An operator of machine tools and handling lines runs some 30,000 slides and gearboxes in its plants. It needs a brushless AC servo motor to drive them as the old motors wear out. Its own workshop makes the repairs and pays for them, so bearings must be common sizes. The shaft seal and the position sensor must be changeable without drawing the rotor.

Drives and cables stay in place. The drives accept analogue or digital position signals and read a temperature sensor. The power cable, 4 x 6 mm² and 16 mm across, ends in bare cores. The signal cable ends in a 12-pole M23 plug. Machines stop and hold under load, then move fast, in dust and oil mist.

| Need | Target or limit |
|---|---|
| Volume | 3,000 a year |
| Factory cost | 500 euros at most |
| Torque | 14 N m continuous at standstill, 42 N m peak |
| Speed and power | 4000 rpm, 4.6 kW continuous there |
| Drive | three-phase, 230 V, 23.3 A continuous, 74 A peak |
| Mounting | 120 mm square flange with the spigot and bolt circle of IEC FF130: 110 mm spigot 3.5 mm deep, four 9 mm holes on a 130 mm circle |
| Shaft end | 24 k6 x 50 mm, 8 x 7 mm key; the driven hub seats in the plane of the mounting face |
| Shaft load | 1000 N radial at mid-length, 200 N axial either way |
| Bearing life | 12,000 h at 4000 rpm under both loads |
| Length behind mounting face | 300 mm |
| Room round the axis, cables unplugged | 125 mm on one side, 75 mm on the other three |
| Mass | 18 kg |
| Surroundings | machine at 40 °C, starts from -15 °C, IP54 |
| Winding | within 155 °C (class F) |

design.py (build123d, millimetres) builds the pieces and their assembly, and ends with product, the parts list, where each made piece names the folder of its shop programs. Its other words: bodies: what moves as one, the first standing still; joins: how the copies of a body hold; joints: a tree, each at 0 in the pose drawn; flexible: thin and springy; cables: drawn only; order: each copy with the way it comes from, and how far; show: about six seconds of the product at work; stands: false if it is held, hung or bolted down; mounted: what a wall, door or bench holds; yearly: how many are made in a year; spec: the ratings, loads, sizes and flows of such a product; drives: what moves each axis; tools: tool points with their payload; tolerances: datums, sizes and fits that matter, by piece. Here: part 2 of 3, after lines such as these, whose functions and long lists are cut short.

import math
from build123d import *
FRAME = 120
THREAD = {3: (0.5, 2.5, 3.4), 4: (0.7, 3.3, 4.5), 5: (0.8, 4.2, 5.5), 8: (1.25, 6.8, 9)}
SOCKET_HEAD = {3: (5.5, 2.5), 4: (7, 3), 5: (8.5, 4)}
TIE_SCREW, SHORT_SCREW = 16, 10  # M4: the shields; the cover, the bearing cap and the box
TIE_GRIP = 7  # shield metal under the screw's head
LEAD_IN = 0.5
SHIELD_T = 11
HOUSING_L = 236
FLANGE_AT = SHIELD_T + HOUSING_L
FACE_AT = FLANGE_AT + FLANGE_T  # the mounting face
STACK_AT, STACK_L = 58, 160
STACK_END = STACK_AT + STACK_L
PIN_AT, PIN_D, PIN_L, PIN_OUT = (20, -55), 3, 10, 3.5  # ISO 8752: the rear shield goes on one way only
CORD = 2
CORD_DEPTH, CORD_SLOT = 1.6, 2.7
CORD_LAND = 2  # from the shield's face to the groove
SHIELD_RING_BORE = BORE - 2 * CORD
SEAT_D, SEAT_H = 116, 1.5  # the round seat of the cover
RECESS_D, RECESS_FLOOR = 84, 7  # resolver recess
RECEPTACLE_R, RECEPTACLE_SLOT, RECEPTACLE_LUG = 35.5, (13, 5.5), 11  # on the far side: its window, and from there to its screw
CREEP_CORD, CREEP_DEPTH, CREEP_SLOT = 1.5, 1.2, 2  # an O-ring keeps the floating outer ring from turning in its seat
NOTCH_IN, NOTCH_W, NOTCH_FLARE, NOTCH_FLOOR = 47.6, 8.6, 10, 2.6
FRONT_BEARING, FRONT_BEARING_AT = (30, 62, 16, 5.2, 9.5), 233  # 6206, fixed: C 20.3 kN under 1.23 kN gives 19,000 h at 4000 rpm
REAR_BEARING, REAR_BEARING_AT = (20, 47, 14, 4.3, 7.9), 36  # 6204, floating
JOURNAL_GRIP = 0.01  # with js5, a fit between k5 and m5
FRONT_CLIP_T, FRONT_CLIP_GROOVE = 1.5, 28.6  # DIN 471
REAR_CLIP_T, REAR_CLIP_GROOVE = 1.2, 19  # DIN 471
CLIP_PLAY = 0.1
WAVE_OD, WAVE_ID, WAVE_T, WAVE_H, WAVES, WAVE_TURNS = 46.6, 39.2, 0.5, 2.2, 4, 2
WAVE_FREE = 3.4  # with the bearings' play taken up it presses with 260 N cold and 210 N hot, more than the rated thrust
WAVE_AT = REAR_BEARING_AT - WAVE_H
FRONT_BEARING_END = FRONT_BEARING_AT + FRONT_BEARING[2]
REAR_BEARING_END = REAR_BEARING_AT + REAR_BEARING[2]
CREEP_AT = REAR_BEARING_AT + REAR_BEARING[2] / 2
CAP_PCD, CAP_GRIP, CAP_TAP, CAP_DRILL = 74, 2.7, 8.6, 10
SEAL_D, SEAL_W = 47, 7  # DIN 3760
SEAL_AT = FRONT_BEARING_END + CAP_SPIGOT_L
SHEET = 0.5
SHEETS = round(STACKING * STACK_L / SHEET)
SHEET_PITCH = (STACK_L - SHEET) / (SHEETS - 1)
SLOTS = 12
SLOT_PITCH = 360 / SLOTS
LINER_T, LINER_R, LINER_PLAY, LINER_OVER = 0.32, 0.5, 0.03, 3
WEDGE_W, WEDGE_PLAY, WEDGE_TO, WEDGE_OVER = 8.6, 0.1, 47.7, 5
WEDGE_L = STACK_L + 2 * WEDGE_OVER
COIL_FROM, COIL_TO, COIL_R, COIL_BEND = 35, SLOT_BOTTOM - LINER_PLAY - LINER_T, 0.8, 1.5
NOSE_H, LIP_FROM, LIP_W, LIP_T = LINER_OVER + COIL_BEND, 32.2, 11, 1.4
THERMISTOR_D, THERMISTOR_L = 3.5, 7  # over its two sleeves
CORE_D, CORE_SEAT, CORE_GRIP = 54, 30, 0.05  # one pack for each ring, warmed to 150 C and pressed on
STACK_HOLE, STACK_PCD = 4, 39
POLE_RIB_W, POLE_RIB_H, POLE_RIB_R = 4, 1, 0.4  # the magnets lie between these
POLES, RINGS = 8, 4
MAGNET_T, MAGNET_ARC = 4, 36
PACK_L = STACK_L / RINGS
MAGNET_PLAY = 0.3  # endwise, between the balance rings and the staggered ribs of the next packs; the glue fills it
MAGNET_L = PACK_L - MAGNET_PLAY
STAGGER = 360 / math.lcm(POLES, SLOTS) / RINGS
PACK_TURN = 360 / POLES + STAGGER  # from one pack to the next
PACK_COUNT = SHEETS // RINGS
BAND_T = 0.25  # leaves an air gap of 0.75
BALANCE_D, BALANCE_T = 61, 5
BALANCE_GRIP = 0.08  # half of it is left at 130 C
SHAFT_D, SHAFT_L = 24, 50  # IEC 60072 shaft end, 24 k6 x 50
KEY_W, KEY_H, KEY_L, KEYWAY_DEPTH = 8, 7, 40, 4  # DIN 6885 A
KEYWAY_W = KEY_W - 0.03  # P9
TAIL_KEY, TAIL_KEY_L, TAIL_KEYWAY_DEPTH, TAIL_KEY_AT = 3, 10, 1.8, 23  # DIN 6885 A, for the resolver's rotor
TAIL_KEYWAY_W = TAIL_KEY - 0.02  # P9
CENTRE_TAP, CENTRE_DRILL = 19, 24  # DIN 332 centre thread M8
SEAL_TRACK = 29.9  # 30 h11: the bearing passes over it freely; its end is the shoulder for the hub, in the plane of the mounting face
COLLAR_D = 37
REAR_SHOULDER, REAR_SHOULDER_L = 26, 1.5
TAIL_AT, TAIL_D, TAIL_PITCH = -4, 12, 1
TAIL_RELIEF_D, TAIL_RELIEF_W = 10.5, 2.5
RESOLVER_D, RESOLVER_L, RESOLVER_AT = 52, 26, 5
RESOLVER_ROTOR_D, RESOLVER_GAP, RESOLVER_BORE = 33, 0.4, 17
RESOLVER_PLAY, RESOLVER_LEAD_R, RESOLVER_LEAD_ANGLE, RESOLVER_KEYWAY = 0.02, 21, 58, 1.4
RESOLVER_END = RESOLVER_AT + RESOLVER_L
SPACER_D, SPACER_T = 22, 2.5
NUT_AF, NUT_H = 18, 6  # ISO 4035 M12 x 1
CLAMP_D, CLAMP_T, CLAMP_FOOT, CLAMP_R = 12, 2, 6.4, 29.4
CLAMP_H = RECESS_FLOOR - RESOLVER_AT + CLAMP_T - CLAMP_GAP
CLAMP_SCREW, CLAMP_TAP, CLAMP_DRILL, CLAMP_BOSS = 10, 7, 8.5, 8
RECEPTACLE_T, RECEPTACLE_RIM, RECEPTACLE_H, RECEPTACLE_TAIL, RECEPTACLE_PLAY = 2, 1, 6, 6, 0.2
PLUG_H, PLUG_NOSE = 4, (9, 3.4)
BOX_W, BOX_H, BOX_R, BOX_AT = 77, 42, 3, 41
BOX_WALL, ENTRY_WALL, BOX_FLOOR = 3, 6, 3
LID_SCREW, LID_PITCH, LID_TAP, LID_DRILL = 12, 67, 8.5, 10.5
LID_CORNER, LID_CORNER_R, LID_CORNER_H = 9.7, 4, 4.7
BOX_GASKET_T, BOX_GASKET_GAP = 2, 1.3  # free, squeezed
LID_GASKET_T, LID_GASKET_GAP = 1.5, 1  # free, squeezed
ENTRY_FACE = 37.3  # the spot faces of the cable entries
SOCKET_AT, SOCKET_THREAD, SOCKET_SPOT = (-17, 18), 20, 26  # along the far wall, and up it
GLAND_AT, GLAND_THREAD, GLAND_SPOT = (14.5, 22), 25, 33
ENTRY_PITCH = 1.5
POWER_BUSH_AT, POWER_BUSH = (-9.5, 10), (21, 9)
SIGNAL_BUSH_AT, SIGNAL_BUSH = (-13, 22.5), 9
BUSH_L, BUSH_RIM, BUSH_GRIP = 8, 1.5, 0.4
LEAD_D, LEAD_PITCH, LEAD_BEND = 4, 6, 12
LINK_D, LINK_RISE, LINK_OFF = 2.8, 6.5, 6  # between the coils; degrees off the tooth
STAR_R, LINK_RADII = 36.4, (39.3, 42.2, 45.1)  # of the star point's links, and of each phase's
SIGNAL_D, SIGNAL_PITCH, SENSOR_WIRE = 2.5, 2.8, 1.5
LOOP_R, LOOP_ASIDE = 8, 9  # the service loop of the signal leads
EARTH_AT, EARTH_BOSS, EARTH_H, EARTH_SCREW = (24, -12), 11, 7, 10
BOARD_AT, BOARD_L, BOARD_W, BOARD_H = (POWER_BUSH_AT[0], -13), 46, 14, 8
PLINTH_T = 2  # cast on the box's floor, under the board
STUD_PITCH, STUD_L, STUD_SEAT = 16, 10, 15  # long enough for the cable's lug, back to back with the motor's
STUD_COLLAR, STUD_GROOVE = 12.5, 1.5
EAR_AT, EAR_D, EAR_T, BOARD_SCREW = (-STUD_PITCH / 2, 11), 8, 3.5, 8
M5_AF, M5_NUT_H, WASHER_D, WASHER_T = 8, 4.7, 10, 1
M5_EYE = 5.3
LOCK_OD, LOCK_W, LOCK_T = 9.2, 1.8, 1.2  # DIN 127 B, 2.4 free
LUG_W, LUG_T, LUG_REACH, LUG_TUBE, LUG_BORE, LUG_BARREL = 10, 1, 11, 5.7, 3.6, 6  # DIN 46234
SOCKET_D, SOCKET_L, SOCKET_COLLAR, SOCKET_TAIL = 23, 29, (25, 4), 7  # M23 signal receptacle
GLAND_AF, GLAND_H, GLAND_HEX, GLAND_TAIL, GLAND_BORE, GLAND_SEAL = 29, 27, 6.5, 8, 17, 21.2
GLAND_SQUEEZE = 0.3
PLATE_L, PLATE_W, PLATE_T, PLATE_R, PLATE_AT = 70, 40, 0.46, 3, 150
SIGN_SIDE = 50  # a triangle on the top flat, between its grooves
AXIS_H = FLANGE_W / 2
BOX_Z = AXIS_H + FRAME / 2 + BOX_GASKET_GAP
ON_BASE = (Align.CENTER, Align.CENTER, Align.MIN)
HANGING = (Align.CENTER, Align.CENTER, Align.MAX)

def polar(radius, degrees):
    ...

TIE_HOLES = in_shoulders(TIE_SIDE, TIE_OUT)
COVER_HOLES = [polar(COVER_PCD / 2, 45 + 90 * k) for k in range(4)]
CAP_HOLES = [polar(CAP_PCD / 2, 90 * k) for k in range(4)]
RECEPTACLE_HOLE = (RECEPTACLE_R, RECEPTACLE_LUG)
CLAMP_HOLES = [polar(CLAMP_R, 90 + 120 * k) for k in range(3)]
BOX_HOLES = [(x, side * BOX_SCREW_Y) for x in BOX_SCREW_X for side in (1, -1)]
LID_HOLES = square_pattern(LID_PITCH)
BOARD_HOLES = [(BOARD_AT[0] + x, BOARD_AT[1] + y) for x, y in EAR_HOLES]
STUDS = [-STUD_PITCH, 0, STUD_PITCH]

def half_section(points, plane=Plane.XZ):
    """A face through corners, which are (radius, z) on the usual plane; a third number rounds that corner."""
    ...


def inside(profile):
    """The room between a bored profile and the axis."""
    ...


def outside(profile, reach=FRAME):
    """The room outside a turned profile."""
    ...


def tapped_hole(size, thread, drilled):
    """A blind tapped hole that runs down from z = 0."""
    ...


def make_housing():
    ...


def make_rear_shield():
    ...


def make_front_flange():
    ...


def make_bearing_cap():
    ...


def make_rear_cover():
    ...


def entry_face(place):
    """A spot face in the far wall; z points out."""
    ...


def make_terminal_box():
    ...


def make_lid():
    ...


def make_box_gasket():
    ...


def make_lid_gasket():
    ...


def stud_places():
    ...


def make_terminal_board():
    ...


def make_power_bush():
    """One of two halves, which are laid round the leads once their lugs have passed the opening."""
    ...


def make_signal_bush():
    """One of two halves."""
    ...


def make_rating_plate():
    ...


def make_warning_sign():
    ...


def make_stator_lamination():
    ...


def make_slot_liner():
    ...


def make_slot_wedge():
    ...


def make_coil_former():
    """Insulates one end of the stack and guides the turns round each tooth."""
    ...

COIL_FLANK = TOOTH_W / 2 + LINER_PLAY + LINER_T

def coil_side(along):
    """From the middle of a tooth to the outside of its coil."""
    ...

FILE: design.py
def make_coil():
    """36 needle-wound turns of one 1.06 wire, drawn as their envelope, round the tooth on +x. At 1.14 over the enamel, n x d2 is 80% of its 58.5 mm2."""
    flank = COIL_FLANK
    out = [coil_side(r) for r in (COIL_FROM, COIL_TO)]
    with BuildPart() as coil:
        with BuildSketch(Plane.YZ.offset(COIL_FROM), mode=Mode.PRIVATE) as turn:
            RectangleRounded(2 * flank, STACK_L + 2 * NOSE_H, COIL_BEND)
        with BuildSketch() as side:
            with BuildLine():
                Polyline((COIL_FROM, flank), (COIL_TO, flank), (COIL_TO, out[1]), (COIL_FROM, out[0]), close=True)
            make_face()
            fillet(side.vertices(), COIL_R)
        sweep(path=turn.sketch.wire())
    return coil.part


def make_thermistor():
    """One of the three beads, in its sleeves."""
    with BuildPart() as bead:
        Box(THERMISTOR_L, THERMISTOR_D, THERMISTOR_D, align=HANGING)
        fillet(bead.edges().filter_by(Axis.X), 0.5)
    return bead.part


# ======== Rotor

CORE_SEAT_D = CORE_SEAT + CORE_GRIP
BALANCE_BORE = CORE_SEAT_D - BALANCE_GRIP
FRONT_JOURNAL, REAR_JOURNAL = FRONT_BEARING[0] + JOURNAL_GRIP, REAR_BEARING[0] + JOURNAL_GRIP
RESOLVER_SEAT = RESOLVER_BORE - RESOLVER_PLAY
COLLAR_AT = STACK_END + BALANCE_T
SHAFT_END = FACE_AT + SHAFT_L
KEY_AT = FACE_AT + SHAFT_L / 2
RESOLVER_SEAT_AT = RESOLVER_AT + 1
# Diameter, and the station at which it starts, from each end to the collar
REAR_STEPS = [(TAIL_D, TAIL_AT), (RESOLVER_SEAT, RESOLVER_SEAT_AT), (REAR_JOURNAL, RESOLVER_END), (REAR_SHOULDER, REAR_BEARING_END),
              (CORE_SEAT_D, REAR_BEARING_END + REAR_SHOULDER_L), (COLLAR_D, COLLAR_AT)]
FRONT_STEPS = [(SHAFT_D, SHAFT_END), (SEAL_TRACK, FACE_AT), (FRONT_JOURNAL, FRONT_BEARING_END + FRONT_CLIP_T / 2), (COLLAR_D, FRONT_BEARING_AT)]
# Diameter, from, to
SHAFT_GROOVES = [(TAIL_RELIEF_D, RESOLVER_SEAT_AT - TAIL_RELIEF_W, RESOLVER_SEAT_AT),
                 (REAR_CLIP_GROOVE, REAR_BEARING_AT - REAR_CLIP_T - CLIP_PLAY, REAR_BEARING_AT),
                 (FRONT_CLIP_GROOVE, FRONT_BEARING_END, FRONT_BEARING_END + FRONT_CLIP_T + CLIP_PLAY)]
# Diameter of the seat, station, length, width, depth
KEYWAYS = [(SHAFT_D, KEY_AT, KEY_L, KEYWAY_W, KEYWAY_DEPTH), (RESOLVER_SEAT, TAIL_KEY_AT, TAIL_KEY_L, TAIL_KEYWAY_W, TAIL_KEYWAY_DEPTH)]


def stepped(steps, way):
    """The profile of a stepped shaft, with a lead-in at each step."""
    profile, before = [], 0
    for d, z in steps:
        step = (d - before) / 2
        edge = step if step < 2 * LEAD_IN else LEAD_IN if before else 2 * LEAD_IN
        profile += [(before / 2, z)] * (edge < step) + [(d / 2 - edge, z), (d / 2, z + way * edge)]
        before = d
    return profile


def make_shaft():
    with BuildPart() as shaft:
        revolve(half_section(stepped(REAR_STEPS, 1) + stepped(FRONT_STEPS, -1)[::-1]), Axis.Z)
        for d, start, end in SHAFT_GROOVES:
            revolve(outside([(d / 2, start), (d / 2, end)]), Axis.Z, mode=Mode.SUBTRACT)
        with Locations((0, 0, SHAFT_END)):
            add(tapped_hole(8, CENTRE_TAP, CENTRE_DRILL), mode=Mode.SUBTRACT)
        for d, station, length, width, depth in KEYWAYS:
            with BuildSketch(Plane((0, d / 2, station), x_dir=(0, 0, 1), z_dir=(0, 1, 0))):
                SlotOverall(length, width)
            extrude(amount=-depth, mode=Mode.SUBTRACT)
    return shaft.part


# A pair of holes for each pack: the press's two rods pass through the next pair in each, which sets the stagger
STACK_PIN_HOLES = [polar(STACK_PCD / 2, 180 / POLES - k * PACK_TURN + side) for k in range(RINGS) for side in (0, 180)]


def rotor_outline():
    with BuildSketch() as outline:
        Circle(CORE_D / 2)
        with PolarLocations(CORE_D / 2, POLES):
            RectangleRounded(2 * POLE_RIB_H, POLE_RIB_W, POLE_RIB_R)
    return outline.sketch


def make_rotor_lamination():
    with BuildPart() as lamination:
        with BuildSketch():
            add(rotor_outline())
            Circle(CORE_SEAT / 2, mode=Mode.SUBTRACT)
            with Locations(*STACK_PIN_HOLES):
                Circle(STACK_HOLE / 2, mode=Mode.SUBTRACT)
        extrude(amount=SHEET)
    return lamination.part


def make_magnet():
    with BuildPart() as magnet:
        revolve(half_section([(CORE_D / 2, 0), (CORE_D / 2 + MAGNET_T, 0), (CORE_D / 2 + MAGNET_T, MAGNET_L), (CORE_D / 2, MAGNET_L)]), Axis.Z, MAGNET_ARC)
    return magnet.part


def tube(bore, outer, length):
    with BuildPart() as ring:
        Cylinder(outer / 2, length, align=ON_BASE)
        Cylinder(bore / 2, length, align=ON_BASE, mode=Mode.SUBTRACT)
    return ring.part


def make_rotor_band():
    return tube(CORE_D + 2 * MAGNET_T, CORE_D + 2 * (MAGNET_T + BAND_T), STACK_L)


def make_balance_ring():
    with BuildPart() as ring:
        add(tube(BALANCE_BORE, BALANCE_D, BALANCE_T))
        chamfer(ring.edges().filter_by(GeomType.CIRCLE), LEAD_IN)
    return ring.part


# ======== Resolver

SPACER_BORE = TAIL_D + 0.2


def make_resolver_spacer():
    return tube(SPACER_BORE, SPACER_D, SPACER_T)


def make_resolver_clamp():
    """Its rim bears on the resolver's stator, and its foot keeps it from tipping."""
    with BuildPart() as clamp:
        Cylinder(CLAMP_D / 2, CLAMP_T, align=ON_BASE)
        Cylinder(CLAMP_FOOT / 2, CLAMP_H, align=ON_BASE)
        Cylinder(THREAD[3][2] / 2, CLAMP_H, align=ON_BASE, mode=Mode.SUBTRACT)
    return clamp.part


def make_resolver_stator():
    with BuildPart() as stator:
        add(tube(RESOLVER_ROTOR_D + 2 * RESOLVER_GAP, RESOLVER_D - RESOLVER_PLAY, RESOLVER_L))
        chamfer(stator.edges().filter_by(GeomType.CIRCLE).group_by(Axis.Z)[-1], LEAD_IN)
    return stator.part


def make_resolver_rotor():
    with BuildPart() as rotor:
        add(tube(RESOLVER_BORE, RESOLVER_ROTOR_D, RESOLVER_L))
        chamfer(rotor.edges().filter_by(GeomType.CIRCLE).group_by(SortBy.RADIUS)[0], LEAD_IN)
        # The waist between the poles and the rotary transformer
        revolve(outside([(RESOLVER_ROTOR_D / 2 - 3, RESOLVER_L / 2 - 2), (RESOLVER_ROTOR_D / 2 - 3, RESOLVER_L / 2 + 2)]), Axis.Z, mode=Mode.SUBTRACT)
        Box(TAIL_KEY + RESOLVER_PLAY, RESOLVER_BORE / 2 + RESOLVER_KEYWAY, RESOLVER_L, align=(Align.CENTER, Align.MIN, Align.MIN), mode=Mode.SUBTRACT)
    return rotor.part


def plug_nose():
    """One corner is cut, so that it goes in one way only."""
    with BuildSketch() as nose:
        Rectangle(*PLUG_NOSE[::-1])
        chamfer(nose.vertices().sort_by_distance((*PLUG_NOSE[::-1], 0))[0], 1)
    return nose.sketch


def make_resolver_receptacle():
    """Its flange lies on z = 0, its tail passes the shield toward +z, and its lug points to +y."""
    length, width = RECEPTACLE_SLOT
    with BuildPart() as receptacle:
        with BuildSketch():
            with Locations((0, (RECEPTACLE_LUG - (length - width) / 2) / 2)):
                SlotCenterToCenter(RECEPTACLE_LUG + (length - width) / 2, width + 2 * RECEPTACLE_RIM, rotation=90)
            with Locations((0, RECEPTACLE_LUG)):
                Circle(THREAD[3][2] / 2, mode=Mode.SUBTRACT)
        extrude(amount=-RECEPTACLE_T)
        with BuildSketch(Plane.XY.offset(-RECEPTACLE_H)):
            SlotOverall(length - 2 * RECEPTACLE_PLAY, width - 2 * RECEPTACLE_PLAY, rotation=90)
        extrude(amount=RECEPTACLE_H + RECEPTACLE_TAIL)
        extrude(plug_nose(), RECEPTACLE_H, dir=(0, 0, -1), mode=Mode.SUBTRACT)
    return receptacle.part


def make_resolver_plug():
    """Its lead leaves toward +y."""
    with BuildPart() as plug:
        with BuildSketch():
            SlotOverall(*RECEPTACLE_SLOT, rotation=90)
        extrude(amount=-PLUG_H)
        extrude(plug_nose(), RECEPTACLE_H, dir=(0, 0, 1))
    return plug.part


# ======== Standard parts


def make_inner_ring(bore, outer, width, thickness, ball):
    with BuildPart() as ring:
        add(tube(bore, bore + 2 * thickness, width))
        chamfer(ring.edges().filter_by(GeomType.CIRCLE).group_by(SortBy.RADIUS)[0], 0.3)
        with Locations((0, 0, width / 2)):
            Torus((bore + outer) / 4, ball / 2 + 0.02, mode=Mode.SUBTRACT)  # the raceway
    return ring.part


def make_outer_ring(bore, outer, width, thickness, ball):
    """With the balls and both shields."""
    near, land, r = bore / 2 + thickness + 0.3, outer / 2 - thickness, outer / 2
    with BuildPart() as ring:
        revolve(half_section([(near, 0.4), (land, 0.4), (land, 0), (r - 0.3, 0), (r, 0.3), (r, width - 0.3), (r - 0.3, width), (land, width),
                              (land, width - 0.4), (near, width - 0.4)]), Axis.Z)
        with Locations((0, 0, width / 2)):
            Torus((bore + outer) / 4, ball / 2)
    return ring.part


def make_shaft_circlip(groove, thickness, back, lug, gap):
    inner, across = groove / 2, gap / 2 + 2
    with BuildPart() as ring:
        with BuildSketch():
            with Locations((0, 0.2 * back)):
                Circle(inner + 0.8 * back)
            with Locations((-across, -0.6 * inner), (across, -0.6 * inner)):
                Rectangle(4, inner + lug, align=(Align.CENTER, Align.MAX))
            Circle(inner + lug, mode=Mode.INTERSECT)
            Circle(inner, mode=Mode.SUBTRACT)
            Rectangle(gap, inner + 2 * lug, align=(Align.CENTER, Align.MAX), mode=Mode.SUBTRACT)
            down = math.sqrt((inner + lug - 2) ** 2 - across**2)
            with Locations((-across, -down), (across, -down)):
                Circle(1, mode=Mode.SUBTRACT)
        extrude(amount=thickness)
    return ring.part


def make_spring_pin(wall=0.6, slot=0.36):
    with BuildPart() as pin:
        Cylinder(PIN_D / 2, PIN_L, align=ON_BASE)
        chamfer(pin.edges().filter_by(GeomType.CIRCLE), wall / 2)
        Cylinder(PIN_D / 2 - wall, PIN_L, align=ON_BASE, mode=Mode.SUBTRACT)
        Box(slot, PIN_D, PIN_L, align=(Align.CENTER, Align.MAX, Align.MIN), mode=Mode.SUBTRACT)
    return pin.part


def make_wave_spring(gap=0.02):
    """One flat wire in nested turns. It climbs onto the turn before in the half wave that ends each turn."""
    pitch, climb = WAVE_T + gap, 180 // WAVES
    wave = (WAVE_H - WAVE_T - (WAVE_TURNS - 1) * pitch) / 2

    def height(angle):
        turn, within = divmod(angle, 360)
        climbed = (1 - math.cos(math.pi * max(within + climb - 360, 0) / climb)) / 2
        return wave + wave * math.cos(math.radians(WAVES * angle)) + pitch * (turn + climbed)

    rims = [Edge.make_spline([(*polar(d / 2, a), height(a)) for a in range(0, 360 * WAVE_TURNS - climb + 1, 5)]) for d in (WAVE_ID, WAVE_OD)]
    with BuildPart() as spring:
        extrude(Face.make_surface_from_curves(*rims), amount=WAVE_T, dir=(0, 0, 1))
    return spring.part


def make_shaft_seal():
    r, room = SEAL_TRACK / 2, (SEAL_D - SEAL_TRACK) / 2
    case = [(0.93, 0), (1, 0.1), (1, 0.9), (0.93, 1), (0.76, 1), (0.72, 0.95), (0.72, 0.28)]
    lip = [(0.3, 0.28), (0.25, 0.42), (0.3, 0.56), (0.4, 0.62), (0.36, 0.88), (0.3, 0.95), (0.23, 0.95), (0, 0.72), (0.2, 0.28), (0.22, 0)]
    with BuildPart() as seal:
        revolve(half_section([(r + a * room, b * SEAL_W) for a, b in case] + [(r + a * SEAL_W, b * SEAL_W) for a, b in lip]), Axis.Z)
    return seal.part


def make_o_ring(bore, cord=CORD):
    with BuildPart() as ring:
        Torus((bore + cord) / 2, cord / 2)
    return ring.part


def make_key(length, width, height):
    with BuildPart() as key:
        with BuildSketch():
            SlotOverall(length, width)
        extrude(amount=height)
        chamfer(key.edges().group_by(Axis.Z)[0] + key.edges().group_by(Axis.Z)[-1], 0.3)
    return key.part


def shank(size, length):
    tip = 0.12 * size
    return inside([(size / 2, 0), (size / 2, tip - length), (size / 2 - tip, -length)])


def make_socket_screw(size, length):
    head, key = SOCKET_HEAD[size]
    with BuildPart() as screw:
        Cylinder(head / 2, size, align=ON_BASE)
        chamfer(screw.edges().sort_by(Axis.Z)[-1], 0.1 * size)
        revolve(shank(size, length), Axis.Z)
        with BuildSketch(Plane.XY.offset(size)):
            RegularPolygon(key / 2, 6, major_radius=False)
        extrude(amount=-0.55 * size, mode=Mode.SUBTRACT)
    return screw.part


def make_pan_screw(size, length):
    head, high = 2 * size, 3.1
    with BuildPart() as screw:
        Cylinder(head / 2, high, align=ON_BASE)
        fillet(screw.edges().sort_by(Axis.Z)[-1], 1.7)
        revolve(shank(size, length), Axis.Z)
        with BuildSketch(Plane.XY.offset(high)):  # cross recess
            Rectangle(4.4, 1)
            Rectangle(1, 4.4)
        extrude(amount=-1.8, mode=Mode.SUBTRACT)
    return screw.part


def hexagon(across, height):
    with BuildPart() as prism:
        Cylinder(0.578 * across, height, align=ON_BASE)
        chamfer(prism.edges().filter_by(GeomType.CIRCLE), 0.06 * across)
        with BuildSketch():
            RegularPolygon(across / 2, 6, major_radius=False)
        extrude(amount=height, mode=Mode.INTERSECT)
    return prism.part


def make_nut(size, across, height):
    with BuildPart() as nut:
        add(hexagon(across, height))
        Cylinder(size / 2, height, align=ON_BASE, mode=Mode.SUBTRACT)
    return nut.part


def make_terminal_stud():
    """The lug seats on the collar, whose groove and flats lock it in the board."""
    with BuildPart() as stud:
        with Locations(Rotation(180, 0, 0)):
            add(hexagon(M5_AF, STUD_COLLAR))
        revolve(inside([(5 / 2, 0), (5 / 2, STUD_L - LEAD_IN), (5 / 2 - LEAD_IN, STUD_L)]), Axis.Z)
        revolve(outside([(M5_AF / 2 - 1, STUD_GROOVE - STUD_COLLAR), (M5_AF / 2 - 1, 2 * STUD_GROOVE - STUD_COLLAR)]), Axis.Z, mode=Mode.SUBTRACT)
    return stud.part


def make_washer():
    return tube(M5_EYE, WASHER_D, WASHER_T)


def make_lock_washer():
    with BuildPart() as washer:
        add(tube(LOCK_OD - 2 * LOCK_W, LOCK_OD, LOCK_T))
        with Locations(Location((LOCK_OD / 2, 0, LOCK_T / 2), (30, 0, 0))):  # the slanting split
            Box(LOCK_OD / 2, 0.3, 4 * LOCK_T, mode=Mode.SUBTRACT)
    return washer.part


LUG_AXIS = LUG_TUBE / 2 + 0.05


def make_lug():
    """The wire leaves along +x."""
    with BuildPart() as lug:
        with BuildSketch():
            Circle(LUG_W / 2)
            Rectangle(LUG_REACH - LUG_BARREL + LUG_T, LUG_BORE, align=(Align.MIN, Align.CENTER))
            Circle(M5_EYE / 2, mode=Mode.SUBTRACT)
        extrude(amount=LUG_T)
        with BuildSketch(Plane.YZ.offset(LUG_REACH)):
            with Locations((0, LUG_AXIS)):
                Circle(LUG_TUBE / 2)
                Circle(LUG_BORE / 2, mode=Mode.SUBTRACT)
        extrude(amount=-LUG_BARREL)
    return lug.part


def make_socket_shell():
    """A straight M23 receptacle, keyed, with an outside thread for the plug's coupling nut."""
    r, (collar, collar_h), bore = SOCKET_D / 2, SOCKET_COLLAR, SOCKET_D / 2 - 2.5
    crests = [(r - depth, SOCKET_L - 9 + k + z) for k in range(8) for depth, z in ((0, 0), (0.5, 0.4), (0, 0.8))]
    with BuildPart() as shell:
        revolve(half_section([(bore - 1, -SOCKET_TAIL), (SOCKET_THREAD / 2 - 0.7, -SOCKET_TAIL), (SOCKET_THREAD / 2, 0.7 - SOCKET_TAIL),
                              (SOCKET_THREAD / 2, 0), (collar / 2, 0), (collar / 2, collar_h), (r, collar_h), *crests, (r, SOCKET_L - 0.7),
                              (r - 0.7, SOCKET_L), (bore, SOCKET_L), (bore, 0), (bore - 1, 0)]), Axis.Z)
        with Locations((r + 1, 0, 0), (-r - 1, 0, 0)):  # spanner flats
            Box(2, collar, collar_h, align=ON_BASE, mode=Mode.SUBTRACT)
        with Locations((0, bore, SOCKET_L - 1)):  # the key
            Box(2, 2, SOCKET_L - 1, align=HANGING)
    return shell.part


def make_socket_insert():
    """It is wired outside the box, on the leads' service loop, and clicks into the shell from the front."""
    bore = SOCKET_D / 2 - 2.5
    with BuildPart() as insert:
        revolve(inside([(bore - 1, -SOCKET_TAIL), (bore - 1, 0), (bore, 0), (bore, SOCKET_L - 11)]), Axis.Z)
        with Locations(*[(*polar(r, 360 * k / n), SOCKET_L - 11) for r, n in ((5.5, 9), (2, 3)) for k in range(n)]):
            Cylinder(0.5, 7, align=ON_BASE)
        with Locations((0, bore, 0)):  # the keyway
            Box(2.1, 2.1, SOCKET_L, align=ON_BASE, mode=Mode.SUBTRACT)
    return insert.part


GLAND_NECK, GLAND_CONE = 0.66 * GLAND_H, 0.93 * GLAND_H


def make_gland_body():
    r = GLAND_THREAD / 2
    with BuildPart() as body:
        add(hexagon(GLAND_AF, GLAND_HEX))
        revolve(inside([(r - 0.7, -GLAND_TAIL), (r, 0.7 - GLAND_TAIL), (r, GLAND_NECK)]), Axis.Z)
        revolve(inside([(GLAND_BORE / 2 + 0.4, -GLAND_TAIL), (GLAND_BORE / 2 + 0.4, GLAND_HEX), (GLAND_SEAL / 2, GLAND_HEX), (GLAND_SEAL / 2, GLAND_NECK)]),
                Axis.Z, mode=Mode.SUBTRACT)
    return body.part


def make_gland_seal():
    with BuildPart() as seal:
        revolve(half_section([(GLAND_BORE / 2, GLAND_HEX), (GLAND_SEAL / 2, GLAND_HEX), (GLAND_SEAL / 2, GLAND_NECK + 1), (GLAND_BORE / 2 + 0.7, GLAND_CONE),
                              (GLAND_BORE / 2, GLAND_CONE)]), Axis.Z)
    return seal.part


def make_gland_nut():
    low, mouth = GLAND_HEX + 1, GLAND_BORE / 2 + 0.7
    with BuildPart() as nut:
        with Locations((0, 0, low)):
            add(hexagon(GLAND_AF, GLAND_NECK - low))
        revolve(inside([(0.48 * GLAND_AF, low), (0.48 * GLAND_AF, GLAND_NECK + 2, 6), (mouth + 1.5, GLAND_H)]), Axis.Z)
        revolve(inside([(GLAND_THREAD / 2, low), (GLAND_THREAD / 2, GLAND_NECK + 0.3), (GLAND_SEAL / 2, GLAND_NECK + 1), (mouth, GLAND_CONE),
                        (mouth, GLAND_H)]), Axis.Z, mode=Mode.SUBTRACT)
    return nut.part


def make_gland_plug():
    """Shuts the gland until the power cable is fitted."""
    r = GLAND_BORE / 2 + GLAND_SQUEEZE
    with BuildPart() as plug:
        revolve(inside([(r - 1, GLAND_HEX), (r, GLAND_HEX + 1), (r, GLAND_H), (r + 1.2, GLAND_H), (r + 1.2, GLAND_H + 1.5)]), Axis.Z)
    return plug.part


# ======== Places


def at(station, angle=0, radius=0, flip=False):
    """On the motor's axis; the angle counts from the far side over the top."""
    return Location((station, 0, AXIS_H)) * Plane.YZ.location * Rotation(0, 0, angle) * Location((radius, 0, 0), (180 * flip, 0, 0))


def across(station, hole, flip=False):
    return at(station) * Location((*hole, 0), (180 * flip, 0, 0))


def coil_end(radius, off=0):
    """The station of the rear end turns, at a radius and so many degrees off the middle of a tooth."""
    along, side = polar(radius, off)
    bend = coil_side(along) - COIL_FLANK + COIL_BEND
    return STACK_AT - NOSE_H + COIL_BEND - math.sqrt(bend**2 - max(abs(side) - COIL_FLANK + COIL_BEND, 0) ** 2)


def in_box(x=0, y=0, z=0, turn=0):
    return Location((BOX_AT + x, y, BOX_Z + z), (0, 0, turn))


def entry(place):
    return in_box() * entry_face(place).location


def lug_turn(stud):
    """Each lug points at its lead's hole in the bush."""
    return math.degrees(math.atan2(POWER_BUSH_AT[1] - BOARD_AT[1], stud * LEAD_PITCH / STUD_PITCH - stud))


BOARD_Z = BOX_FLOOR + PLINTH_T
LUG_Z = BOARD_Z + STUD_SEAT
TERMINALS = [*[(BOARD_AT[0] + x, BOARD_AT[1], LUG_Z + LUG_T) for x in STUDS], (*EARTH_AT, EARTH_H + LUG_T)]  # on top of each lug
LID_Z = BOX_H + LID_GASKET_GAP
CORD_MIDDLE = CORD_LAND + CORD_SLOT / 2
FIRST_COIL = 90 - SLOT_PITCH  # coils 1, 2 and 3 lie under the box
COIL_ANGLES = [FIRST_COIL + k * SLOT_PITCH for k in range(SLOTS)]
SLOT_ANGLES = [a + SLOT_PITCH / 2 for a in COIL_ANGLES]
THERMISTOR_R, THERMISTOR_ANGLES = LINK_RADII[0], COIL_ANGLES[-3:]  # one bead on each phase
THERMISTOR_AT = coil_end(THERMISTOR_R)
FIRST_RIB = (MAGNET_ARC - 360 / POLES) / 2
FIRST_MAGNET = STACK_AT + MAGNET_PLAY / 2

if __name__ == "__main__":
    stator_lamination, rotor_lamination, magnet = make_stator_lamination(), make_rotor_lamination(), make_magnet()
    liner, wedge, coil, former, balance_ring = make_slot_liner(), make_slot_wedge(), make_coil(), make_coil_former(), make_balance_ring()
    tie_screw, short_screw, lid_screw = make_socket_screw(4, TIE_SCREW), make_socket_screw(4, SHORT_SCREW), make_pan_screw(4, LID_SCREW)
    clamp, clamp_screw, board_screw = make_resolver_clamp(), make_socket_screw(3, CLAMP_SCREW), make_socket_screw(3, BOARD_SCREW)
    stud, nut, washer, lug, shield_ring = make_terminal_stud(), make_nut(5, M5_AF, M5_NUT_H), make_washer(), make_lug(), make_o_ring(SHIELD_RING_BORE)
    lock_washer, thermistor, power_bush, signal_bush = make_lock_washer(), make_thermistor(), make_power_bush(), make_signal_bush()
    assembly = Compound(children=[
        at(SHIELD_T) * make_housing(),  # Housing-1
        at(0) * make_rear_shield(),  # Rear shield-1
        at(FLANGE_AT) * make_front_flange(),  # Front flange-1
        at(FRONT_BEARING_END) * make_bearing_cap(),  # Bearing cap-1
        at(-SEAT_H, flip=True) * make_rear_cover(),  # Rear cover-1
        *[across(SHIELD_T - TIE_GRIP, hole, flip=True) * tie_screw for hole in TIE_HOLES],  # Shield screw
        *[across(FLANGE_AT + TIE_GRIP, hole) * tie_screw for hole in TIE_HOLES],  # Shield screw
        *[across(-SEAT_H - NOTCH_FLOOR, hole, flip=True) * short_screw for hole in COVER_HOLES],  # Cover screw
        *[across(SEAL_AT + CAP_GRIP, hole) * short_screw for hole in CAP_HOLES],  # Bearing cap screw
        across(SHIELD_T - PIN_OUT, PIN_AT) * make_spring_pin(),  # Shield pin-1
        *[at(x) * shield_ring for x in (SHIELD_T + CORD_MIDDLE, FLANGE_AT - CORD_MIDDLE)],  # Shield O-ring
        at(CORD_DEPTH / 2 - SEAT_H) * make_o_ring(RECESS_D),  # Cover O-ring-1
        Plane((PLATE_AT, FRAME / 2, AXIS_H), x_dir=(1, 0, 0), z_dir=(0, 1, 0)).location * make_rating_plate(),  # Rating plate-1
        Location((PLATE_AT, 0, AXIS_H + FRAME / 2)) * make_warning_sign(),  # Warning sign-1
        *[at(STACK_AT + k * SHEET_PITCH) * stator_lamination for k in range(SHEETS)],  # Stator lamination
        *[at(STACK_AT - LINER_OVER, a) * liner for a in SLOT_ANGLES],  # Slot liner
        *[at(STACK_AT - WEDGE_OVER, a) * wedge for a in SLOT_ANGLES],  # Slot wedge
        at(STACK_AT, flip=True) * former,  # Coil former-1
        at(STACK_END) * former,  # Coil former-2
        *[at(STACK_AT + STACK_L / 2, a) * coil for a in COIL_ANGLES],  # Stator coil
        *[at(THERMISTOR_AT, a, THERMISTOR_R) * Rotation(0, SLOT_PITCH / 2, 0) * thermistor for a in THERMISTOR_ANGLES],  # Thermistor
        at(0) * make_shaft(),  # Shaft-1
        *[at(STACK_AT + k * SHEET_PITCH, FIRST_RIB + k // PACK_COUNT * PACK_TURN) * rotor_lamination for k in range(SHEETS)],  # Rotor lamination
        *[at(FIRST_MAGNET + ring * PACK_L, pole * 360 / POLES + ring * STAGGER) * magnet for ring in range(RINGS) for pole in range(POLES)],  # Rotor magnet
        at(STACK_AT) * make_rotor_band(),  # Rotor band-1

        *[at(x) * balance_ring for x in (STACK_AT - BALANCE_T, STACK_END)],  # Balance ring
        Location((KEY_AT, 0, AXIS_H + SHAFT_D / 2 - KEYWAY_DEPTH)) * make_key(KEY_L, KEY_W, KEY_H),  # Key-1
        Location((TAIL_KEY_AT, 0, AXIS_H + RESOLVER_SEAT / 2 - TAIL_KEYWAY_DEPTH)) * make_key(TAIL_KEY_L, TAIL_KEY, TAIL_KEY),  # Resolver key-1
        at(FRONT_BEARING_AT) * make_inner_ring(*FRONT_BEARING),  # Front bearing inner ring-1
        at(FRONT_BEARING_AT) * make_outer_ring(*FRONT_BEARING),  # Front bearing outer ring-1
        at(REAR_BEARING_AT) * make_inner_ring(*REAR_BEARING),  # Rear bearing inner ring-1
        at(REAR_BEARING_AT) * make_outer_ring(*REAR_BEARING),  # Rear bearing outer ring-1
        at(FRONT_BEARING_END) * make_shaft_circlip(FRONT_CLIP_GROOVE, FRONT_CLIP_T, 3.5, 5, 4.2),  # Front circlip-1
        at(REAR_BEARING_AT - REAR_CLIP_T) * make_shaft_circlip(REAR_CLIP_GROOVE, REAR_CLIP_T, 2.6, 4, 3.6),  # Rear circlip-1
        at(CREEP_AT) * make_o_ring(REAR_BEARING[1], CREEP_CORD),  # Bearing O-ring-1
        at(WAVE_AT) * make_wave_spring(),  # Wave spring-1
        at(SEAL_AT) * make_shaft_seal(),  # Shaft seal-1
        at(RESOLVER_AT) * make_resolver_stator(),  # Resolver stator-1
        at(RESOLVER_AT) * make_resolver_rotor(),  # Resolver rotor-1
        at(RESOLVER_AT - SPACER_T) * make_resolver_spacer(),  # Resolver spacer-1
        at(RESOLVER_AT - SPACER_T - NUT_H) * make_nut(TAIL_D, NUT_AF, NUT_H),  # Resolver nut-1
        *[across(RESOLVER_AT - CLAMP_T, hole) * clamp for hole in CLAMP_HOLES],  # Resolver clamp
        *[across(RESOLVER_AT - CLAMP_T, hole, flip=True) * clamp_screw for hole in CLAMP_HOLES],  # Clamp screw
        at(RECESS_FLOOR, 0, RECEPTACLE_R) * make_resolver_receptacle(),  # Resolver receptacle-1
        across(RECESS_FLOOR - RECEPTACLE_T, RECEPTACLE_HOLE, flip=True) * board_screw,  # Receptacle screw-1
        at(RECESS_FLOOR - RECEPTACLE_H, 0, RECEPTACLE_R) * make_resolver_plug(),  # Resolver plug-1
        in_box(z=-(BOX_GASKET_GAP + BOX_GASKET_T) / 2) * make_box_gasket(),  # Box gasket-1
        in_box() * make_terminal_box(),  # Terminal box-1
        *[in_box(*hole, BOX_FLOOR) * short_screw for hole in BOX_HOLES],  # Box screw
        *[in_box(*POWER_BUSH_AT, BOX_FLOOR, turn) * power_bush for turn in (0, 180)],  # Power bush
        *[in_box(*SIGNAL_BUSH_AT, BOX_FLOOR, turn) * signal_bush for turn in (0, 180)],  # Signal bush
        in_box(*BOARD_AT, BOARD_Z) * make_terminal_board(),  # Terminal board-1
        *[in_box(*BOARD_AT, BOARD_Z) * place * stud for place in stud_places()],  # Terminal stud
        *[in_box(*hole, BOARD_Z + EAR_T) * board_screw for hole in BOARD_HOLES],  # Board screw
        *[in_box(*place, lug_turn(x)) * Rotation(180, 0, 0) * lug for place, x in zip(TERMINALS, STUDS)],  # Phase lug
        in_box(*EARTH_AT, EARTH_H, 90) * lug,  # Earth lug-1
        *[in_box(*place) * washer for place in TERMINALS],  # Terminal washer
        *[in_box(x, y, z + WASHER_T) * lock_washer for x, y, z in TERMINALS],  # Terminal lock washer
        *[in_box(x, y, z + WASHER_T + LOCK_T) * nut for x, y, z in TERMINALS[:3]],  # Terminal nut
        in_box(*EARTH_AT, EARTH_H + LUG_T + WASHER_T + LOCK_T) * make_socket_screw(5, EARTH_SCREW),  # Earth screw-1
        entry(SOCKET_AT) * make_socket_shell(),  # Resolver socket shell-1
        entry(SOCKET_AT) * make_socket_insert(),  # Resolver socket insert-1
        entry(GLAND_AT) * make_gland_body(),  # Power gland body-1
        entry(GLAND_AT) * make_gland_seal(),  # Power gland seal-1
        entry(GLAND_AT) * make_gland_nut(),  # Power gland dome nut-1
        entry(GLAND_AT) * make_gland_plug(),  # Gland plug-1
        in_box(z=BOX_H + (LID_GASKET_GAP - LID_GASKET_T) / 2) * make_lid_gasket(),  # Lid gasket-1
        in_box(z=LID_Z) * make_lid(),  # Lid-1
        *[in_box(*hole, LID_Z + LID_CORNER_H, 20) * lid_screw for hole in LID_HOLES],  # Lid screw
    ])

STATOR_SHEETS = [f"Stator lamination-{k + 1}" for k in range(SHEETS)]
ROTOR_SHEETS = [f"Rotor lamination-{k + 1}" for k in range(SHEETS)]
ROTOR_PACKS = [ROTOR_SHEETS[k * PACK_COUNT:(k + 1) * PACK_COUNT] for k in range(RINGS)]


def copies(name, count, first=1):
    return [f"{name}-{k}" for k in range(first, first + count)]


def made(folder, material, finish):
    return {"folder": folder, "material": material, "finish": finish}


def thread(male, d, pitch, start, end):
    return {"male": male, "d": d, "pitch": pitch, "from": list(start), "to": list(end)}


def put(names, way=None, travel=None, **more):
    return {"put": [names] if isinstance(names, str) else names, **({"from": way, "travel": travel} if way else {}), **more}


def stacked(sheets):
    return [put(sheets[0]), *[put(sheet, FRONT, 1) for sheet in sheets[1:]]]


def fit(d, z, size, ra=1.6, **more):
    return {"at": [d / 2, 0, z], "size": size, "ra": ra, **more}


def level(r, z, place):
    return {"at": [r, 0, z], "place": place}


def on_axis(station, angle, radius):
    y, z = polar(radius, angle)
    return [station, y, AXIS_H + z]


def heading(axial=0, angle=0, radial=0, round_=0):
    (ry, rz), (ty, tz) = polar(radial, angle), polar(round_, angle + 90)
    return [axial, ry + ty, rz + tz]


def cable(d, finish, *points):
    return {"d": d, "finish": finish, "through": [["frame", list(point), list(way)] for point, way in points]}


FRONT, REAR, UP, DOWN, FAR = [1, 0, 0], [-1, 0, 0], [0, 0, 1], [0, 0, -1], [0, 1, 0]
BUSH_LOW = BOX_Z + BOX_FLOOR - BUSH_L
SIGNAL_AT = BOX_AT + SIGNAL_BUSH_AT[0]


def phase_lead(phase, finish):
    """From the second coil of a phase in a slack bow round the rear hub, and up through the power bush to its lug."""
    stud, radius, angle = STUDS[-1 - phase], LINK_RADII[phase], COIL_ANGLES[phase + 3]
    below = Vector(BOX_AT + POWER_BUSH_AT[0] + stud * LEAD_PITCH / STUD_PITCH, POWER_BUSH_AT[1], BUSH_LOW - LEAD_BEND)
    bow = [(on_axis(below.X, angle - SLOT_PITCH * k, radius), heading(0, angle - SLOT_PITCH * k, round_=-1)) for k in range(1, phase + 2)]
    first, way = [(on_axis(coil_end(radius), angle, radius), heading(-1, angle, round_=-0.3)), *bow], Vector(FAR)
    out = Vector(*polar(1, lug_turn(stud)))
    barrel = Vector(BOX_AT + BOARD_AT[0] + stud, BOARD_AT[1], BOX_Z + LUG_Z + LUG_T - LUG_AXIS) + out * LUG_REACH
    above = Vector(below.X, below.Y, barrel.Z)
    last = [(above - out * LEAD_BEND, -out)] if stud else []  # the outer studs lie further off
    return cable(LEAD_D, finish, *first, (below - way * LEAD_BEND, way), (below + Vector(UP) * LEAD_BEND, UP), (above - Vector(UP) * LEAD_BEND, UP), *last,
                 (barrel, -out))


def link(first, last, radius, rise):
    """An arch from one coil to another, at the rear end turns."""
    start, end, station = COIL_ANGLES[first] + LINK_OFF, COIL_ANGLES[last] - LINK_OFF, coil_end(radius, LINK_OFF)
    lean, middle = 4 * rise / (radius * math.radians(end - start)), (start + end) / 2
    return cable(LINK_D, "#d9cfa8 plastic", (on_axis(station, start, radius), heading(-lean, start, round_=1)),
                 (on_axis(station - rise, middle, radius), heading(0, middle, round_=1)),
                 (on_axis(station, end, radius), heading(lean, end, round_=1)))


def to_socket(aside):
    """Up through the signal bush, this far off its middle, and in a service loop of 75 mm to the back of the resolver socket."""
    x, y, back, z = SIGNAL_AT + aside, SIGNAL_BUSH_AT[1], ENTRY_FACE - SOCKET_TAIL, BOX_Z + SOCKET_AT[1]
    far = x - LOOP_ASIDE
    return [((x, y, BUSH_LOW - LEAD_BEND), UP), ((x, y, z + LOOP_R), UP), (((x + far) / 2, y - LOOP_R, z + 2 * LOOP_R), [-LOOP_ASIDE, -2 * LOOP_R, 0]),
            ((far, y - 2 * LOOP_R, z + LOOP_R), DOWN), ((far, y - LOOP_R, z), FAR), ((far + SIGNAL_PITCH, back, z), FAR)]


def resolver_lead():
    """Out of the stator, and round under the cover to its plug."""
    start, station = on_axis(RESOLVER_AT, RESOLVER_LEAD_ANGLE, RESOLVER_LEAD_R), RECESS_FLOOR - RECEPTACLE_H - PLUG_H / 2
    return cable(SIGNAL_D, "grey plastic", (start, REAR), ((RESOLVER_AT - LOOP_R, start[1] + LOOP_R, start[2]), FAR),
                 ((station, RECEPTACLE_R, AXIS_H + RECEPTACLE_SLOT[0] / 2), DOWN))


def resolver_harness():
    """From the back of the receptacle to the resolver socket."""
    return cable(SIGNAL_D, "grey plastic", (on_axis(RECESS_FLOOR + RECEPTACLE_TAIL, 0, RECEPTACLE_R), FRONT),
                 ((SIGNAL_AT, RECEPTACLE_R, AXIS_H + 2 * LOOP_R), UP), *to_socket(0))


def bead_side(angle, side):
    return Vector(on_axis(THERMISTOR_AT - THERMISTOR_D / 2, angle, THERMISTOR_R)) + Vector(heading(angle=angle, round_=side * THERMISTOR_D / 2))


def bead_link(first, last):
    return cable(SENSOR_WIRE, "blue plastic", (bead_side(first, 1), heading(angle=first, round_=1)), (bead_side(last, -1), heading(angle=last, round_=1)))


def thermistor_lead(angle, aside, radius):
    """From the bead at one end of the chain, round at this radius and up through its own hole in the signal bush."""
    bend = angle + SLOT_PITCH * 2 / 3
    return cable(SENSOR_WIRE, "blue plastic", (on_axis(THERMISTOR_AT - THERMISTOR_D, angle, THERMISTOR_R), REAR),
                 (on_axis(SIGNAL_AT + aside + SIGNAL_PITCH, bend, radius), heading(-0.3, bend, round_=1)), *to_socket(aside))


LINERS, WEDGES, COILS, MAGNETS = copies("Slot liner", SLOTS), copies("Slot wedge", SLOTS), copies("Stator coil", SLOTS), copies("Rotor magnet", POLES * RINGS)
RESOLVER = "frameless brushless resolver, size 21, 2 poles, 7 V 10 kHz"
FIXED = "deep-groove ball bearing 6206-2Z C3, 30 x 62 x 16, polyurea grease to 160 C"
FLOATING = "deep-groove ball bearing 6204-2Z C3, 20 x 47 x 14, polyurea grease to 160 C"
CONNECTOR = "wire connector pair, 6 poles, 2 mm pitch, keyed and latching, receptacle with screw lug, 150 C"
SOCKET = "M23 signal connector, straight receptacle, 12 pins, keyed, M20 x 1.5, IP67"
GLAND = "brass cable gland M25 x 1.5, cable 10 to 17 mm, IP68"
LUG = "crimp ring terminal DIN 46234, 4 to 6 mm2, M5"

product = {
    "name": "Brushless AC servo motor",
    "yearly": 3000,
    "pieces": {
        "Housing": made("housing", "aluminium 6063-T6", "anodised aluminium"),
        "Rear shield": made("rear_shield", "aluminium A380", "#2c2d30 paint"),
        "Front flange": made("front_flange", "aluminium A380", "#2c2d30 paint"),
        "Bearing cap": made("bearing_cap", "aluminium 6061-T6", "aluminium"),
        "Rear cover": made("rear_cover", "aluminium A380", "#55575b paint"),
        "Terminal box": made("terminal_box", "aluminium A380", "#55575b paint"),
        "Lid": made("lid", "aluminium A380", "#55575b paint"),
        "Box gasket": made("box_gasket", "foam", "black rubber"),  # closed-cell silicone sponge, for a housing at 120 C
        "Lid gasket": made("lid_gasket", "foam", "black rubber"),  # closed-cell silicone sponge
        "Rating plate": made("rating_plate", "aluminium 5052-H32", "aluminium"),
        # Both strips come coated with bonding varnish; the packs are baked in a fixture and the rotor's are honed to H6, which the sheets' steps leave out
        "Stator lamination": made("stator_lamination", "electrical steel M400-50A", "steel"),
        "Rotor lamination": made("rotor_lamination", "electrical steel M400-50A", "steel"),
        "Slot liner": made("slot_liner", "PPSU", "white plastic"),
        "Slot wedge": made("slot_wedge", "PPS-GF40", "brown plastic"),
        "Coil former": made("coil_former", "PPS-GF40", "#d9cfa8 plastic"),
        "Shaft": made("shaft", "steel C45", "bright steel"),
        "Balance ring": made("balance_ring", "aluminium 6061-T6", "aluminium"),
        "Resolver spacer": made("resolver_spacer", "stainless steel 303", "stainless steel"),
        "Resolver clamp": made("resolver_clamp", "stainless steel 303", "stainless steel"),
        "Terminal board": made("terminal_board", "bakelite", "#5a2a1a plastic"),
        "Power bush": made("power_bush", "silicone", "black rubber"),
        "Signal bush": made("signal_bush", "silicone", "black rubber"),
        "Stator coil": {"bought": "enamelled copper winding wire, class 180, grade 2, 1.06 mm, 36 turns", "material": "copper", "finish": "copper", "grams": 105},
        "Thermistor": {"bought": "bead of a triple PTC thermistor 150 C, DIN 44082, double-sleeved with its leads for reinforced insulation, 4 kV",
                       "material": "epoxy", "finish": "blue plastic", "grams": 0.2},
        "Rotor magnet": {"bought": f"NdFeB arc magnet N38UH, R27 x R31 x 36 deg x {MAGNET_L:g}", "material": "neodymium", "finish": "nickel", "grams": 22},
        "Rotor band": {"bought": "glass fibre banding tape in epoxy", "material": "glass fibre", "finish": "#b9a86a plastic", "grams": 15},
        "Key": {"bought": "parallel key DIN6885 A 8 x 7 x 40, steel C45", "material": "steel C45", "finish": "bright steel", "grams": 17},
        "Resolver key": {"bought": "parallel key DIN6885 A 3 x 3 x 10, steel C45", "material": "steel C45", "finish": "bright steel", "grams": 0.66},
        "Front bearing inner ring": {"bought": FIXED, "material": "bearing steel 100Cr6", "finish": "bright steel", "grams": 58},
        "Front bearing outer ring": {"bought": FIXED, "material": "bearing steel 100Cr6", "finish": "bright steel", "grams": 142},
        "Rear bearing inner ring": {"bought": FLOATING, "material": "bearing steel 100Cr6", "finish": "bright steel", "grams": 30},
        "Rear bearing outer ring": {"bought": FLOATING, "material": "bearing steel 100Cr6", "finish": "bright steel", "grams": 78},
        "Front circlip": {"bought": "shaft circlip DIN 471 30 x 1.5, groove 28.6 x 1.6", "material": "spring steel", "finish": "blackened spring steel",
                          "grams": 3.3, "flexible": True},
        "Rear circlip": {"bought": "shaft circlip DIN 471 20 x 1.2, groove 19 x 1.3", "material": "spring steel", "finish": "blackened spring steel",
                         "grams": 1.3, "flexible": True},
        "Shield pin": {"bought": "slotted spring pin ISO 8752 3 x 10, heavy duty, 6.32 kN", "material": "spring steel", "finish": "oiled spring steel",
                       "grams": 0.33, "flexible": True},
        "Wave spring": {"bought": f"wave spring washer for bearing 6204, {WAVE_OD} x {WAVE_ID} x {WAVE_T}, {WAVE_TURNS} nested turns, {WAVES} waves, "
                                  f"{WAVE_FREE} mm free, 260 N",
                        "material": "spring steel", "finish": "bright steel", "grams": 3.7, "flexible": True},
        "Shaft seal": {"bought": "rotary shaft seal 30 x 47 x 7, type A, FKM", "material": "rubber FKM", "finish": "black rubber", "grams": 16},
        "Shield O-ring": {"bought": f"ORING {SHIELD_RING_BORE}x{CORD}", "material": "rubber FKM"},
        "Cover O-ring": {"bought": f"ORING {RECESS_D}x{CORD}", "material": "rubber FKM"},
        "Bearing O-ring": {"bought": f"ORING {REAR_BEARING[1]}x{CREEP_CORD}", "material": "rubber FKM"},
        "Resolver stator": {"bought": RESOLVER, "material": "steel", "finish": "steel", "grams": 190},
        "Resolver rotor": {"bought": RESOLVER, "material": "steel", "finish": "steel", "grams": 90},
        "Resolver receptacle": {"bought": CONNECTOR, "material": "PPS-GF40", "finish": "black plastic", "grams": 1.4},
        "Resolver plug": {"bought": CONNECTOR, "material": "PPS-GF40", "finish": "black plastic", "grams": 0.8},
        # The resolver nut and the shield, cap, cover, box, clamp, receptacle and board screws go in with thread lock, which the joins leave out
        "Resolver nut": {"bought": f"ISO4035 M{TAIL_D}x{TAIL_PITCH}"},
        "Shield screw": {"bought": f"ISO4762 M4x{TIE_SCREW}", "finish": "blackened steel"},
        "Cover screw": {"bought": f"ISO4762 M4x{SHORT_SCREW}", "finish": "zinc steel"},
        "Bearing cap screw": {"bought": f"ISO4762 M4x{SHORT_SCREW}", "finish": "zinc steel"},
        "Box screw": {"bought": f"ISO4762 M4x{SHORT_SCREW}", "finish": "zinc steel"},
        "Lid screw": {"bought": f"ISO7045 M4x{LID_SCREW}", "finish": "zinc steel"},
        "Clamp screw": {"bought": f"ISO4762 M3x{CLAMP_SCREW}"},
        "Board screw": {"bought": f"ISO4762 M3x{BOARD_SCREW}"},
        "Receptacle screw": {"bought": f"ISO4762 M3x{BOARD_SCREW}"},
        "Earth screw": {"bought": f"ISO4762 M5x{EARTH_SCREW}"},
        "Terminal stud": {"bought": f"brass mould-in stud M5 x {STUD_L}, grooved hexagon collar", "material": "brass", "finish": "brass", "grams": 7,
                          "threads": [thread(True, 5, THREAD[5][0], (0, 0, 0), (0, 0, STUD_L))]},
        "Terminal nut": {"bought": "ISO4032 M5", "material": "brass", "finish": "brass"},
        "Terminal washer": {"bought": "ISO7089 M5", "material": "brass", "finish": "brass"},
        "Terminal lock washer": {"bought": "spring lock washer M5, DIN 127 B, 5.1 x 9.2 x 1.2", "material": "zinc steel", "finish": "zinc steel", "grams": 0.36},
        "Phase lug": {"bought": LUG, "material": "copper, tinned", "finish": "tin", "grams": 1.4},
        "Earth lug": {"bought": LUG, "material": "copper, tinned", "finish": "tin", "grams": 1.4},  # takes the power cable's earth core
        # Socket and gland each come with an O-ring under the collar, which is not drawn
        "Resolver socket shell": {"bought": SOCKET, "material": "brass", "finish": "nickel-plated", "grams": 43,
                                  "threads": [thread(True, SOCKET_THREAD, ENTRY_PITCH, (0, 0, 0), (0, 0, -SOCKET_TAIL))]},
        "Resolver socket insert": {"bought": SOCKET, "material": "PBT-GF30", "finish": "black plastic", "grams": 10},
        "Power gland body": {"bought": GLAND, "material": "brass", "finish": "nickel-plated", "grams": 44,
                             "threads": [thread(True, GLAND_THREAD, ENTRY_PITCH, (0, 0, 0), (0, 0, -GLAND_TAIL))]},
        "Power gland seal": {"bought": GLAND, "material": "rubber", "finish": "black", "grams": 2.4},
        "Power gland dome nut": {"bought": GLAND, "material": "brass", "finish": "nickel-plated", "grams": 27},
        "Gland plug": {"bought": "blanking plug for M25 cable glands", "material": "PA6", "finish": "red plastic", "grams": 5},
        "Warning sign": {"bought": f"hot-surface warning sign ISO 7010 W017, triangle of {SIGN_SIDE} mm side, printed aluminium, self-adhesive, 150 C",
                         "material": "aluminium 5052-H32", "finish": "#f4c20d paint", "grams": 1.3},
    },
    "bodies": {
        "frame": ["Housing-1"],
        "rotor": ["Shaft-1", *ROTOR_SHEETS, *MAGNETS, "Rotor band-1", *copies("Balance ring", 2), "Key-1", "Front bearing inner ring-1",
                  "Rear bearing inner ring-1", "Front circlip-1", "Rear circlip-1", "Resolver rotor-1", "Resolver key-1", "Resolver spacer-1", "Resolver nut-1"],
    },
    "joins": [
        *[[sheet, "Housing-1", "glue"] for sheet in STATOR_SHEETS],
        *[[sheet, next_sheet, "glue"] for pack in (STATOR_SHEETS, *ROTOR_PACKS) for sheet, next_sheet in zip(pack, pack[1:])],
        # The rotor's packs and the balance rings go on warm
        *[[sheet, "Shaft-1", "press"] for sheet in ROTOR_SHEETS],
        *[[ring, "Shaft-1", "press"] for ring in (*copies("Balance ring", 2), "Front bearing inner ring-1", "Rear bearing inner ring-1", "Key-1", "Resolver key-1")],
        *[[magnet, ROTOR_PACKS[k // POLES][PACK_COUNT // 2], "glue"] for k, magnet in enumerate(MAGNETS)],
        *[["Rotor band-1", magnet, "glue"] for magnet in MAGNETS],
        # The impregnating resin bonds sheets, liners, coils and wedges into one block; one neighbour of each is named
        ["Coil former-1", STATOR_SHEETS[0], "glue"], ["Coil former-2", STATOR_SHEETS[-1], "glue"],
        *[[coil, former, "tie"] for coil in COILS for former in copies("Coil former", 2)],
        *[[liner, coil, "glue"] for liner, coil in zip(LINERS, COILS)],
        *[[wedge, coil, "glue"] for wedge, coil in zip(WEDGES, COILS)],
        *[[bead, coil, "glue"] for bead, coil in zip(copies("Thermistor", 3), COILS[-3:])],
        ["Shaft seal-1", "Bearing cap-1", "press"],
        ["Shield pin-1", "Housing-1", "press"],
        *[[half, "Terminal box-1", "snap"] for half in (*copies("Power bush", 2), *copies("Signal bush", 2))],
        *[["Terminal board-1", stud, "overmould"] for stud in copies("Terminal stud", 3)],
        ["Gland plug-1", "Power gland seal-1", "press"],
        ["Rating plate-1", "Housing-1", "glue"],
        ["Warning sign-1", "Housing-1", "glue"],
    ],
    "joints": [{"name": "rotor", "type": "hinge", "on": "frame", "moves": "rotor", "at": [FRONT_BEARING_AT, 0, AXIS_H], "axis": FRONT}],
    # 36 turns a phase on 2.05 mWb a tooth give 0.61 N m/A at stall, with the magnets at 100 C, and 0.59 at full speed, with them at 135 C;
    #   that is 145 V between the lines at 4000 rpm, and the peak takes 74 A
    "drives": [{"joint": "rotor", "by": ["Stator coil-1", "Rotor magnet-2"], "rated": 14, "peak": 42, "speed": 4000 * 6, "brake": False}],
    # Power: three phases from the servo drive, 230 V, 23.3 A and 74 A peak, by a 4 x 6 mm2 cable through the gland to studs U, V, W and the earth screw.
    #   Sleeved leads of 4 mm2 run from the studs to coils 4, 5 and 6; links of 2.5 mm2 join the starts of every third coil, and all twelve ends in the star point.
    #   The fuses and the current limit are the drive's. The earth goes on through the feet and screws of the box to the housing and the lid.
    # Resolver: 7 V, 10 kHz, 50 mA from the drive's resolver input; excitation, sine and cosine, six cores in one sheath, from its plug under the cover
    #   through the receptacle in the rear shield to pins 1 to 6 of the M23 socket.
    # Thermistors: three in series, 2.5 V, 1 mA from the drive's thermal input; two double-sleeved wires to pins 7 and 8.
    # The drive's safe torque off is the stop circuit.
    "cables": [
        *[phase_lead(phase, f"{colour} plastic") for phase, colour in enumerate(("black", "white", "red"))],
        *[link(k, k + 3, LINK_RADII[k % 3], LINK_RISE) for k in range(SLOTS - 3)],
        *[link(k, k + 1, STAR_R, 1) for k in range(SLOTS - 1)],
        resolver_lead(), resolver_harness(),
        *[bead_link(first, last) for first, last in zip(THERMISTOR_ANGLES, THERMISTOR_ANGLES[1:])],
        thermistor_lead(THERMISTOR_ANGLES[0], -SIGNAL_PITCH, LINK_RADII[-1]), thermistor_lead(THERMISTOR_ANGLES[-1], SIGNAL_PITCH, THERMISTOR_R),
    ],
    "order": [
        put("Housing-1"),
        put("Shield pin-1", REAR, 15),
        {"group": "stator", "steps": [
            *stacked(STATOR_SHEETS),
            put(LINERS, FRONT, STACK_L + 10),
            put("Coil former-1", REAR, 20),
            put("Coil former-2", FRONT, 20),
            put(COILS, in_place="wound"),
            put(WEDGES, FRONT, WEDGE_L + 10),
            put(copies("Thermistor", 3), REAR, 20)]},
        # The lugs are crimped on the bench; from the open rear end they go out one by one through the housing's opening
        put("@stator", FRONT, HOUSING_L),
        {"group": "flange", "steps": [
            put("Front flange-1"),
            put(["Front bearing inner ring-1", "Front bearing outer ring-1"], FRONT, 40),
            put("Shield O-ring-2", REAR, 30)]},
        *[{"group": f"pack {k + 1}", "steps": stacked(pack)} for k, pack in enumerate(ROTOR_PACKS)],
        {"group": "cap", "steps": [put("Bearing cap-1"), put("Shaft seal-1", FRONT, 15)]},
        {"group": "rotor", "steps": [
            put("Shaft-1"),
            put("Balance ring-2", REAR, COLLAR_AT + 10),
            *[put(f"@pack {k}", REAR, STACK_AT + k * PACK_L + 10) for k in range(RINGS, 0, -1)],
            put("Balance ring-1", REAR, STACK_AT + 10),
            *[put(magnet, heading(angle=k % POLES * 360 / POLES + k // POLES * STAGGER + MAGNET_ARC / 2, radial=1), 15) for k, magnet in enumerate(MAGNETS)],
            put("Rotor band-1", in_place="wound"),
            put(["Rear bearing inner ring-1", "Rear bearing outer ring-1"], REAR, STACK_AT + 5),
            put("Rear circlip-1", REAR, 45),
            put("Resolver key-1", UP, 10),
            put("@flange", FRONT, 95),
            put("Front circlip-1", FRONT, 70),
            put("@cap", FRONT, 70),
            put(copies("Bearing cap screw", 4), FRONT, 30)]},
        put("@rotor", FRONT, FACE_AT),
        put(copies("Shield screw", 8, 9), FRONT, 30),
        {"group": "shield", "steps": [
            put("Rear shield-1"),
            put("Resolver receptacle-1", REAR, 20),
            put("Receptacle screw-1", REAR, 20),
            put("Wave spring-1", FRONT, 25),
            put("Bearing O-ring-1", FRONT, 15),
            put("Shield O-ring-1", FRONT, 45)]},
        # The receptacle's lead is passed out through the housing while the shield is still 60 mm off, and drawn up as it closes
        put("@shield", REAR, 60),
        put(copies("Shield screw", 8), REAR, 30),
        put("Box gasket-1", UP, 10),
        put("Terminal box-1", UP, 10),
        put(copies("Box screw", 4), UP, 55),
        *[{"group": name.lower(), "steps": [put(f"{name}-2"), put(f"{name}-1", FAR, 5)]} for name in ("Power bush", "Signal bush")],
        put("@power bush", UP, 55),
        put("@signal bush", UP, 55),
        {"group": "board", "steps": [put(copies("Terminal stud", 3)), put("Terminal board-1", UP, 25)]},  # moulded over the studs
        put("@board", UP, 45),
        put(copies("Board screw", 2), UP, 45),
        put([*copies("Phase lug", 3), "Earth lug-1"], UP, 40),
        put(copies("Terminal washer", 4), UP, 40),
        put(copies("Terminal lock washer", 4), UP, 40),
        put([*copies("Terminal nut", 3), "Earth screw-1"], UP, 45),
        put(["Power gland body-1", "Power gland seal-1", "Power gland dome nut-1"], FAR, 15),
        put("Gland plug-1", FAR, 25),
        put("Resolver socket shell-1", FAR, 15),
        put("Resolver socket insert-1", FAR, 40),
        put(["Resolver stator-1", "Resolver rotor-1"], REAR, 40),
        put("Resolver spacer-1", REAR, 15),
        put("Resolver nut-1", REAR, 15),
        put(copies("Resolver clamp", 3), REAR, 15),
        put(copies("Clamp screw", 3), REAR, 20),
        put("Resolver plug-1", REAR, 15),
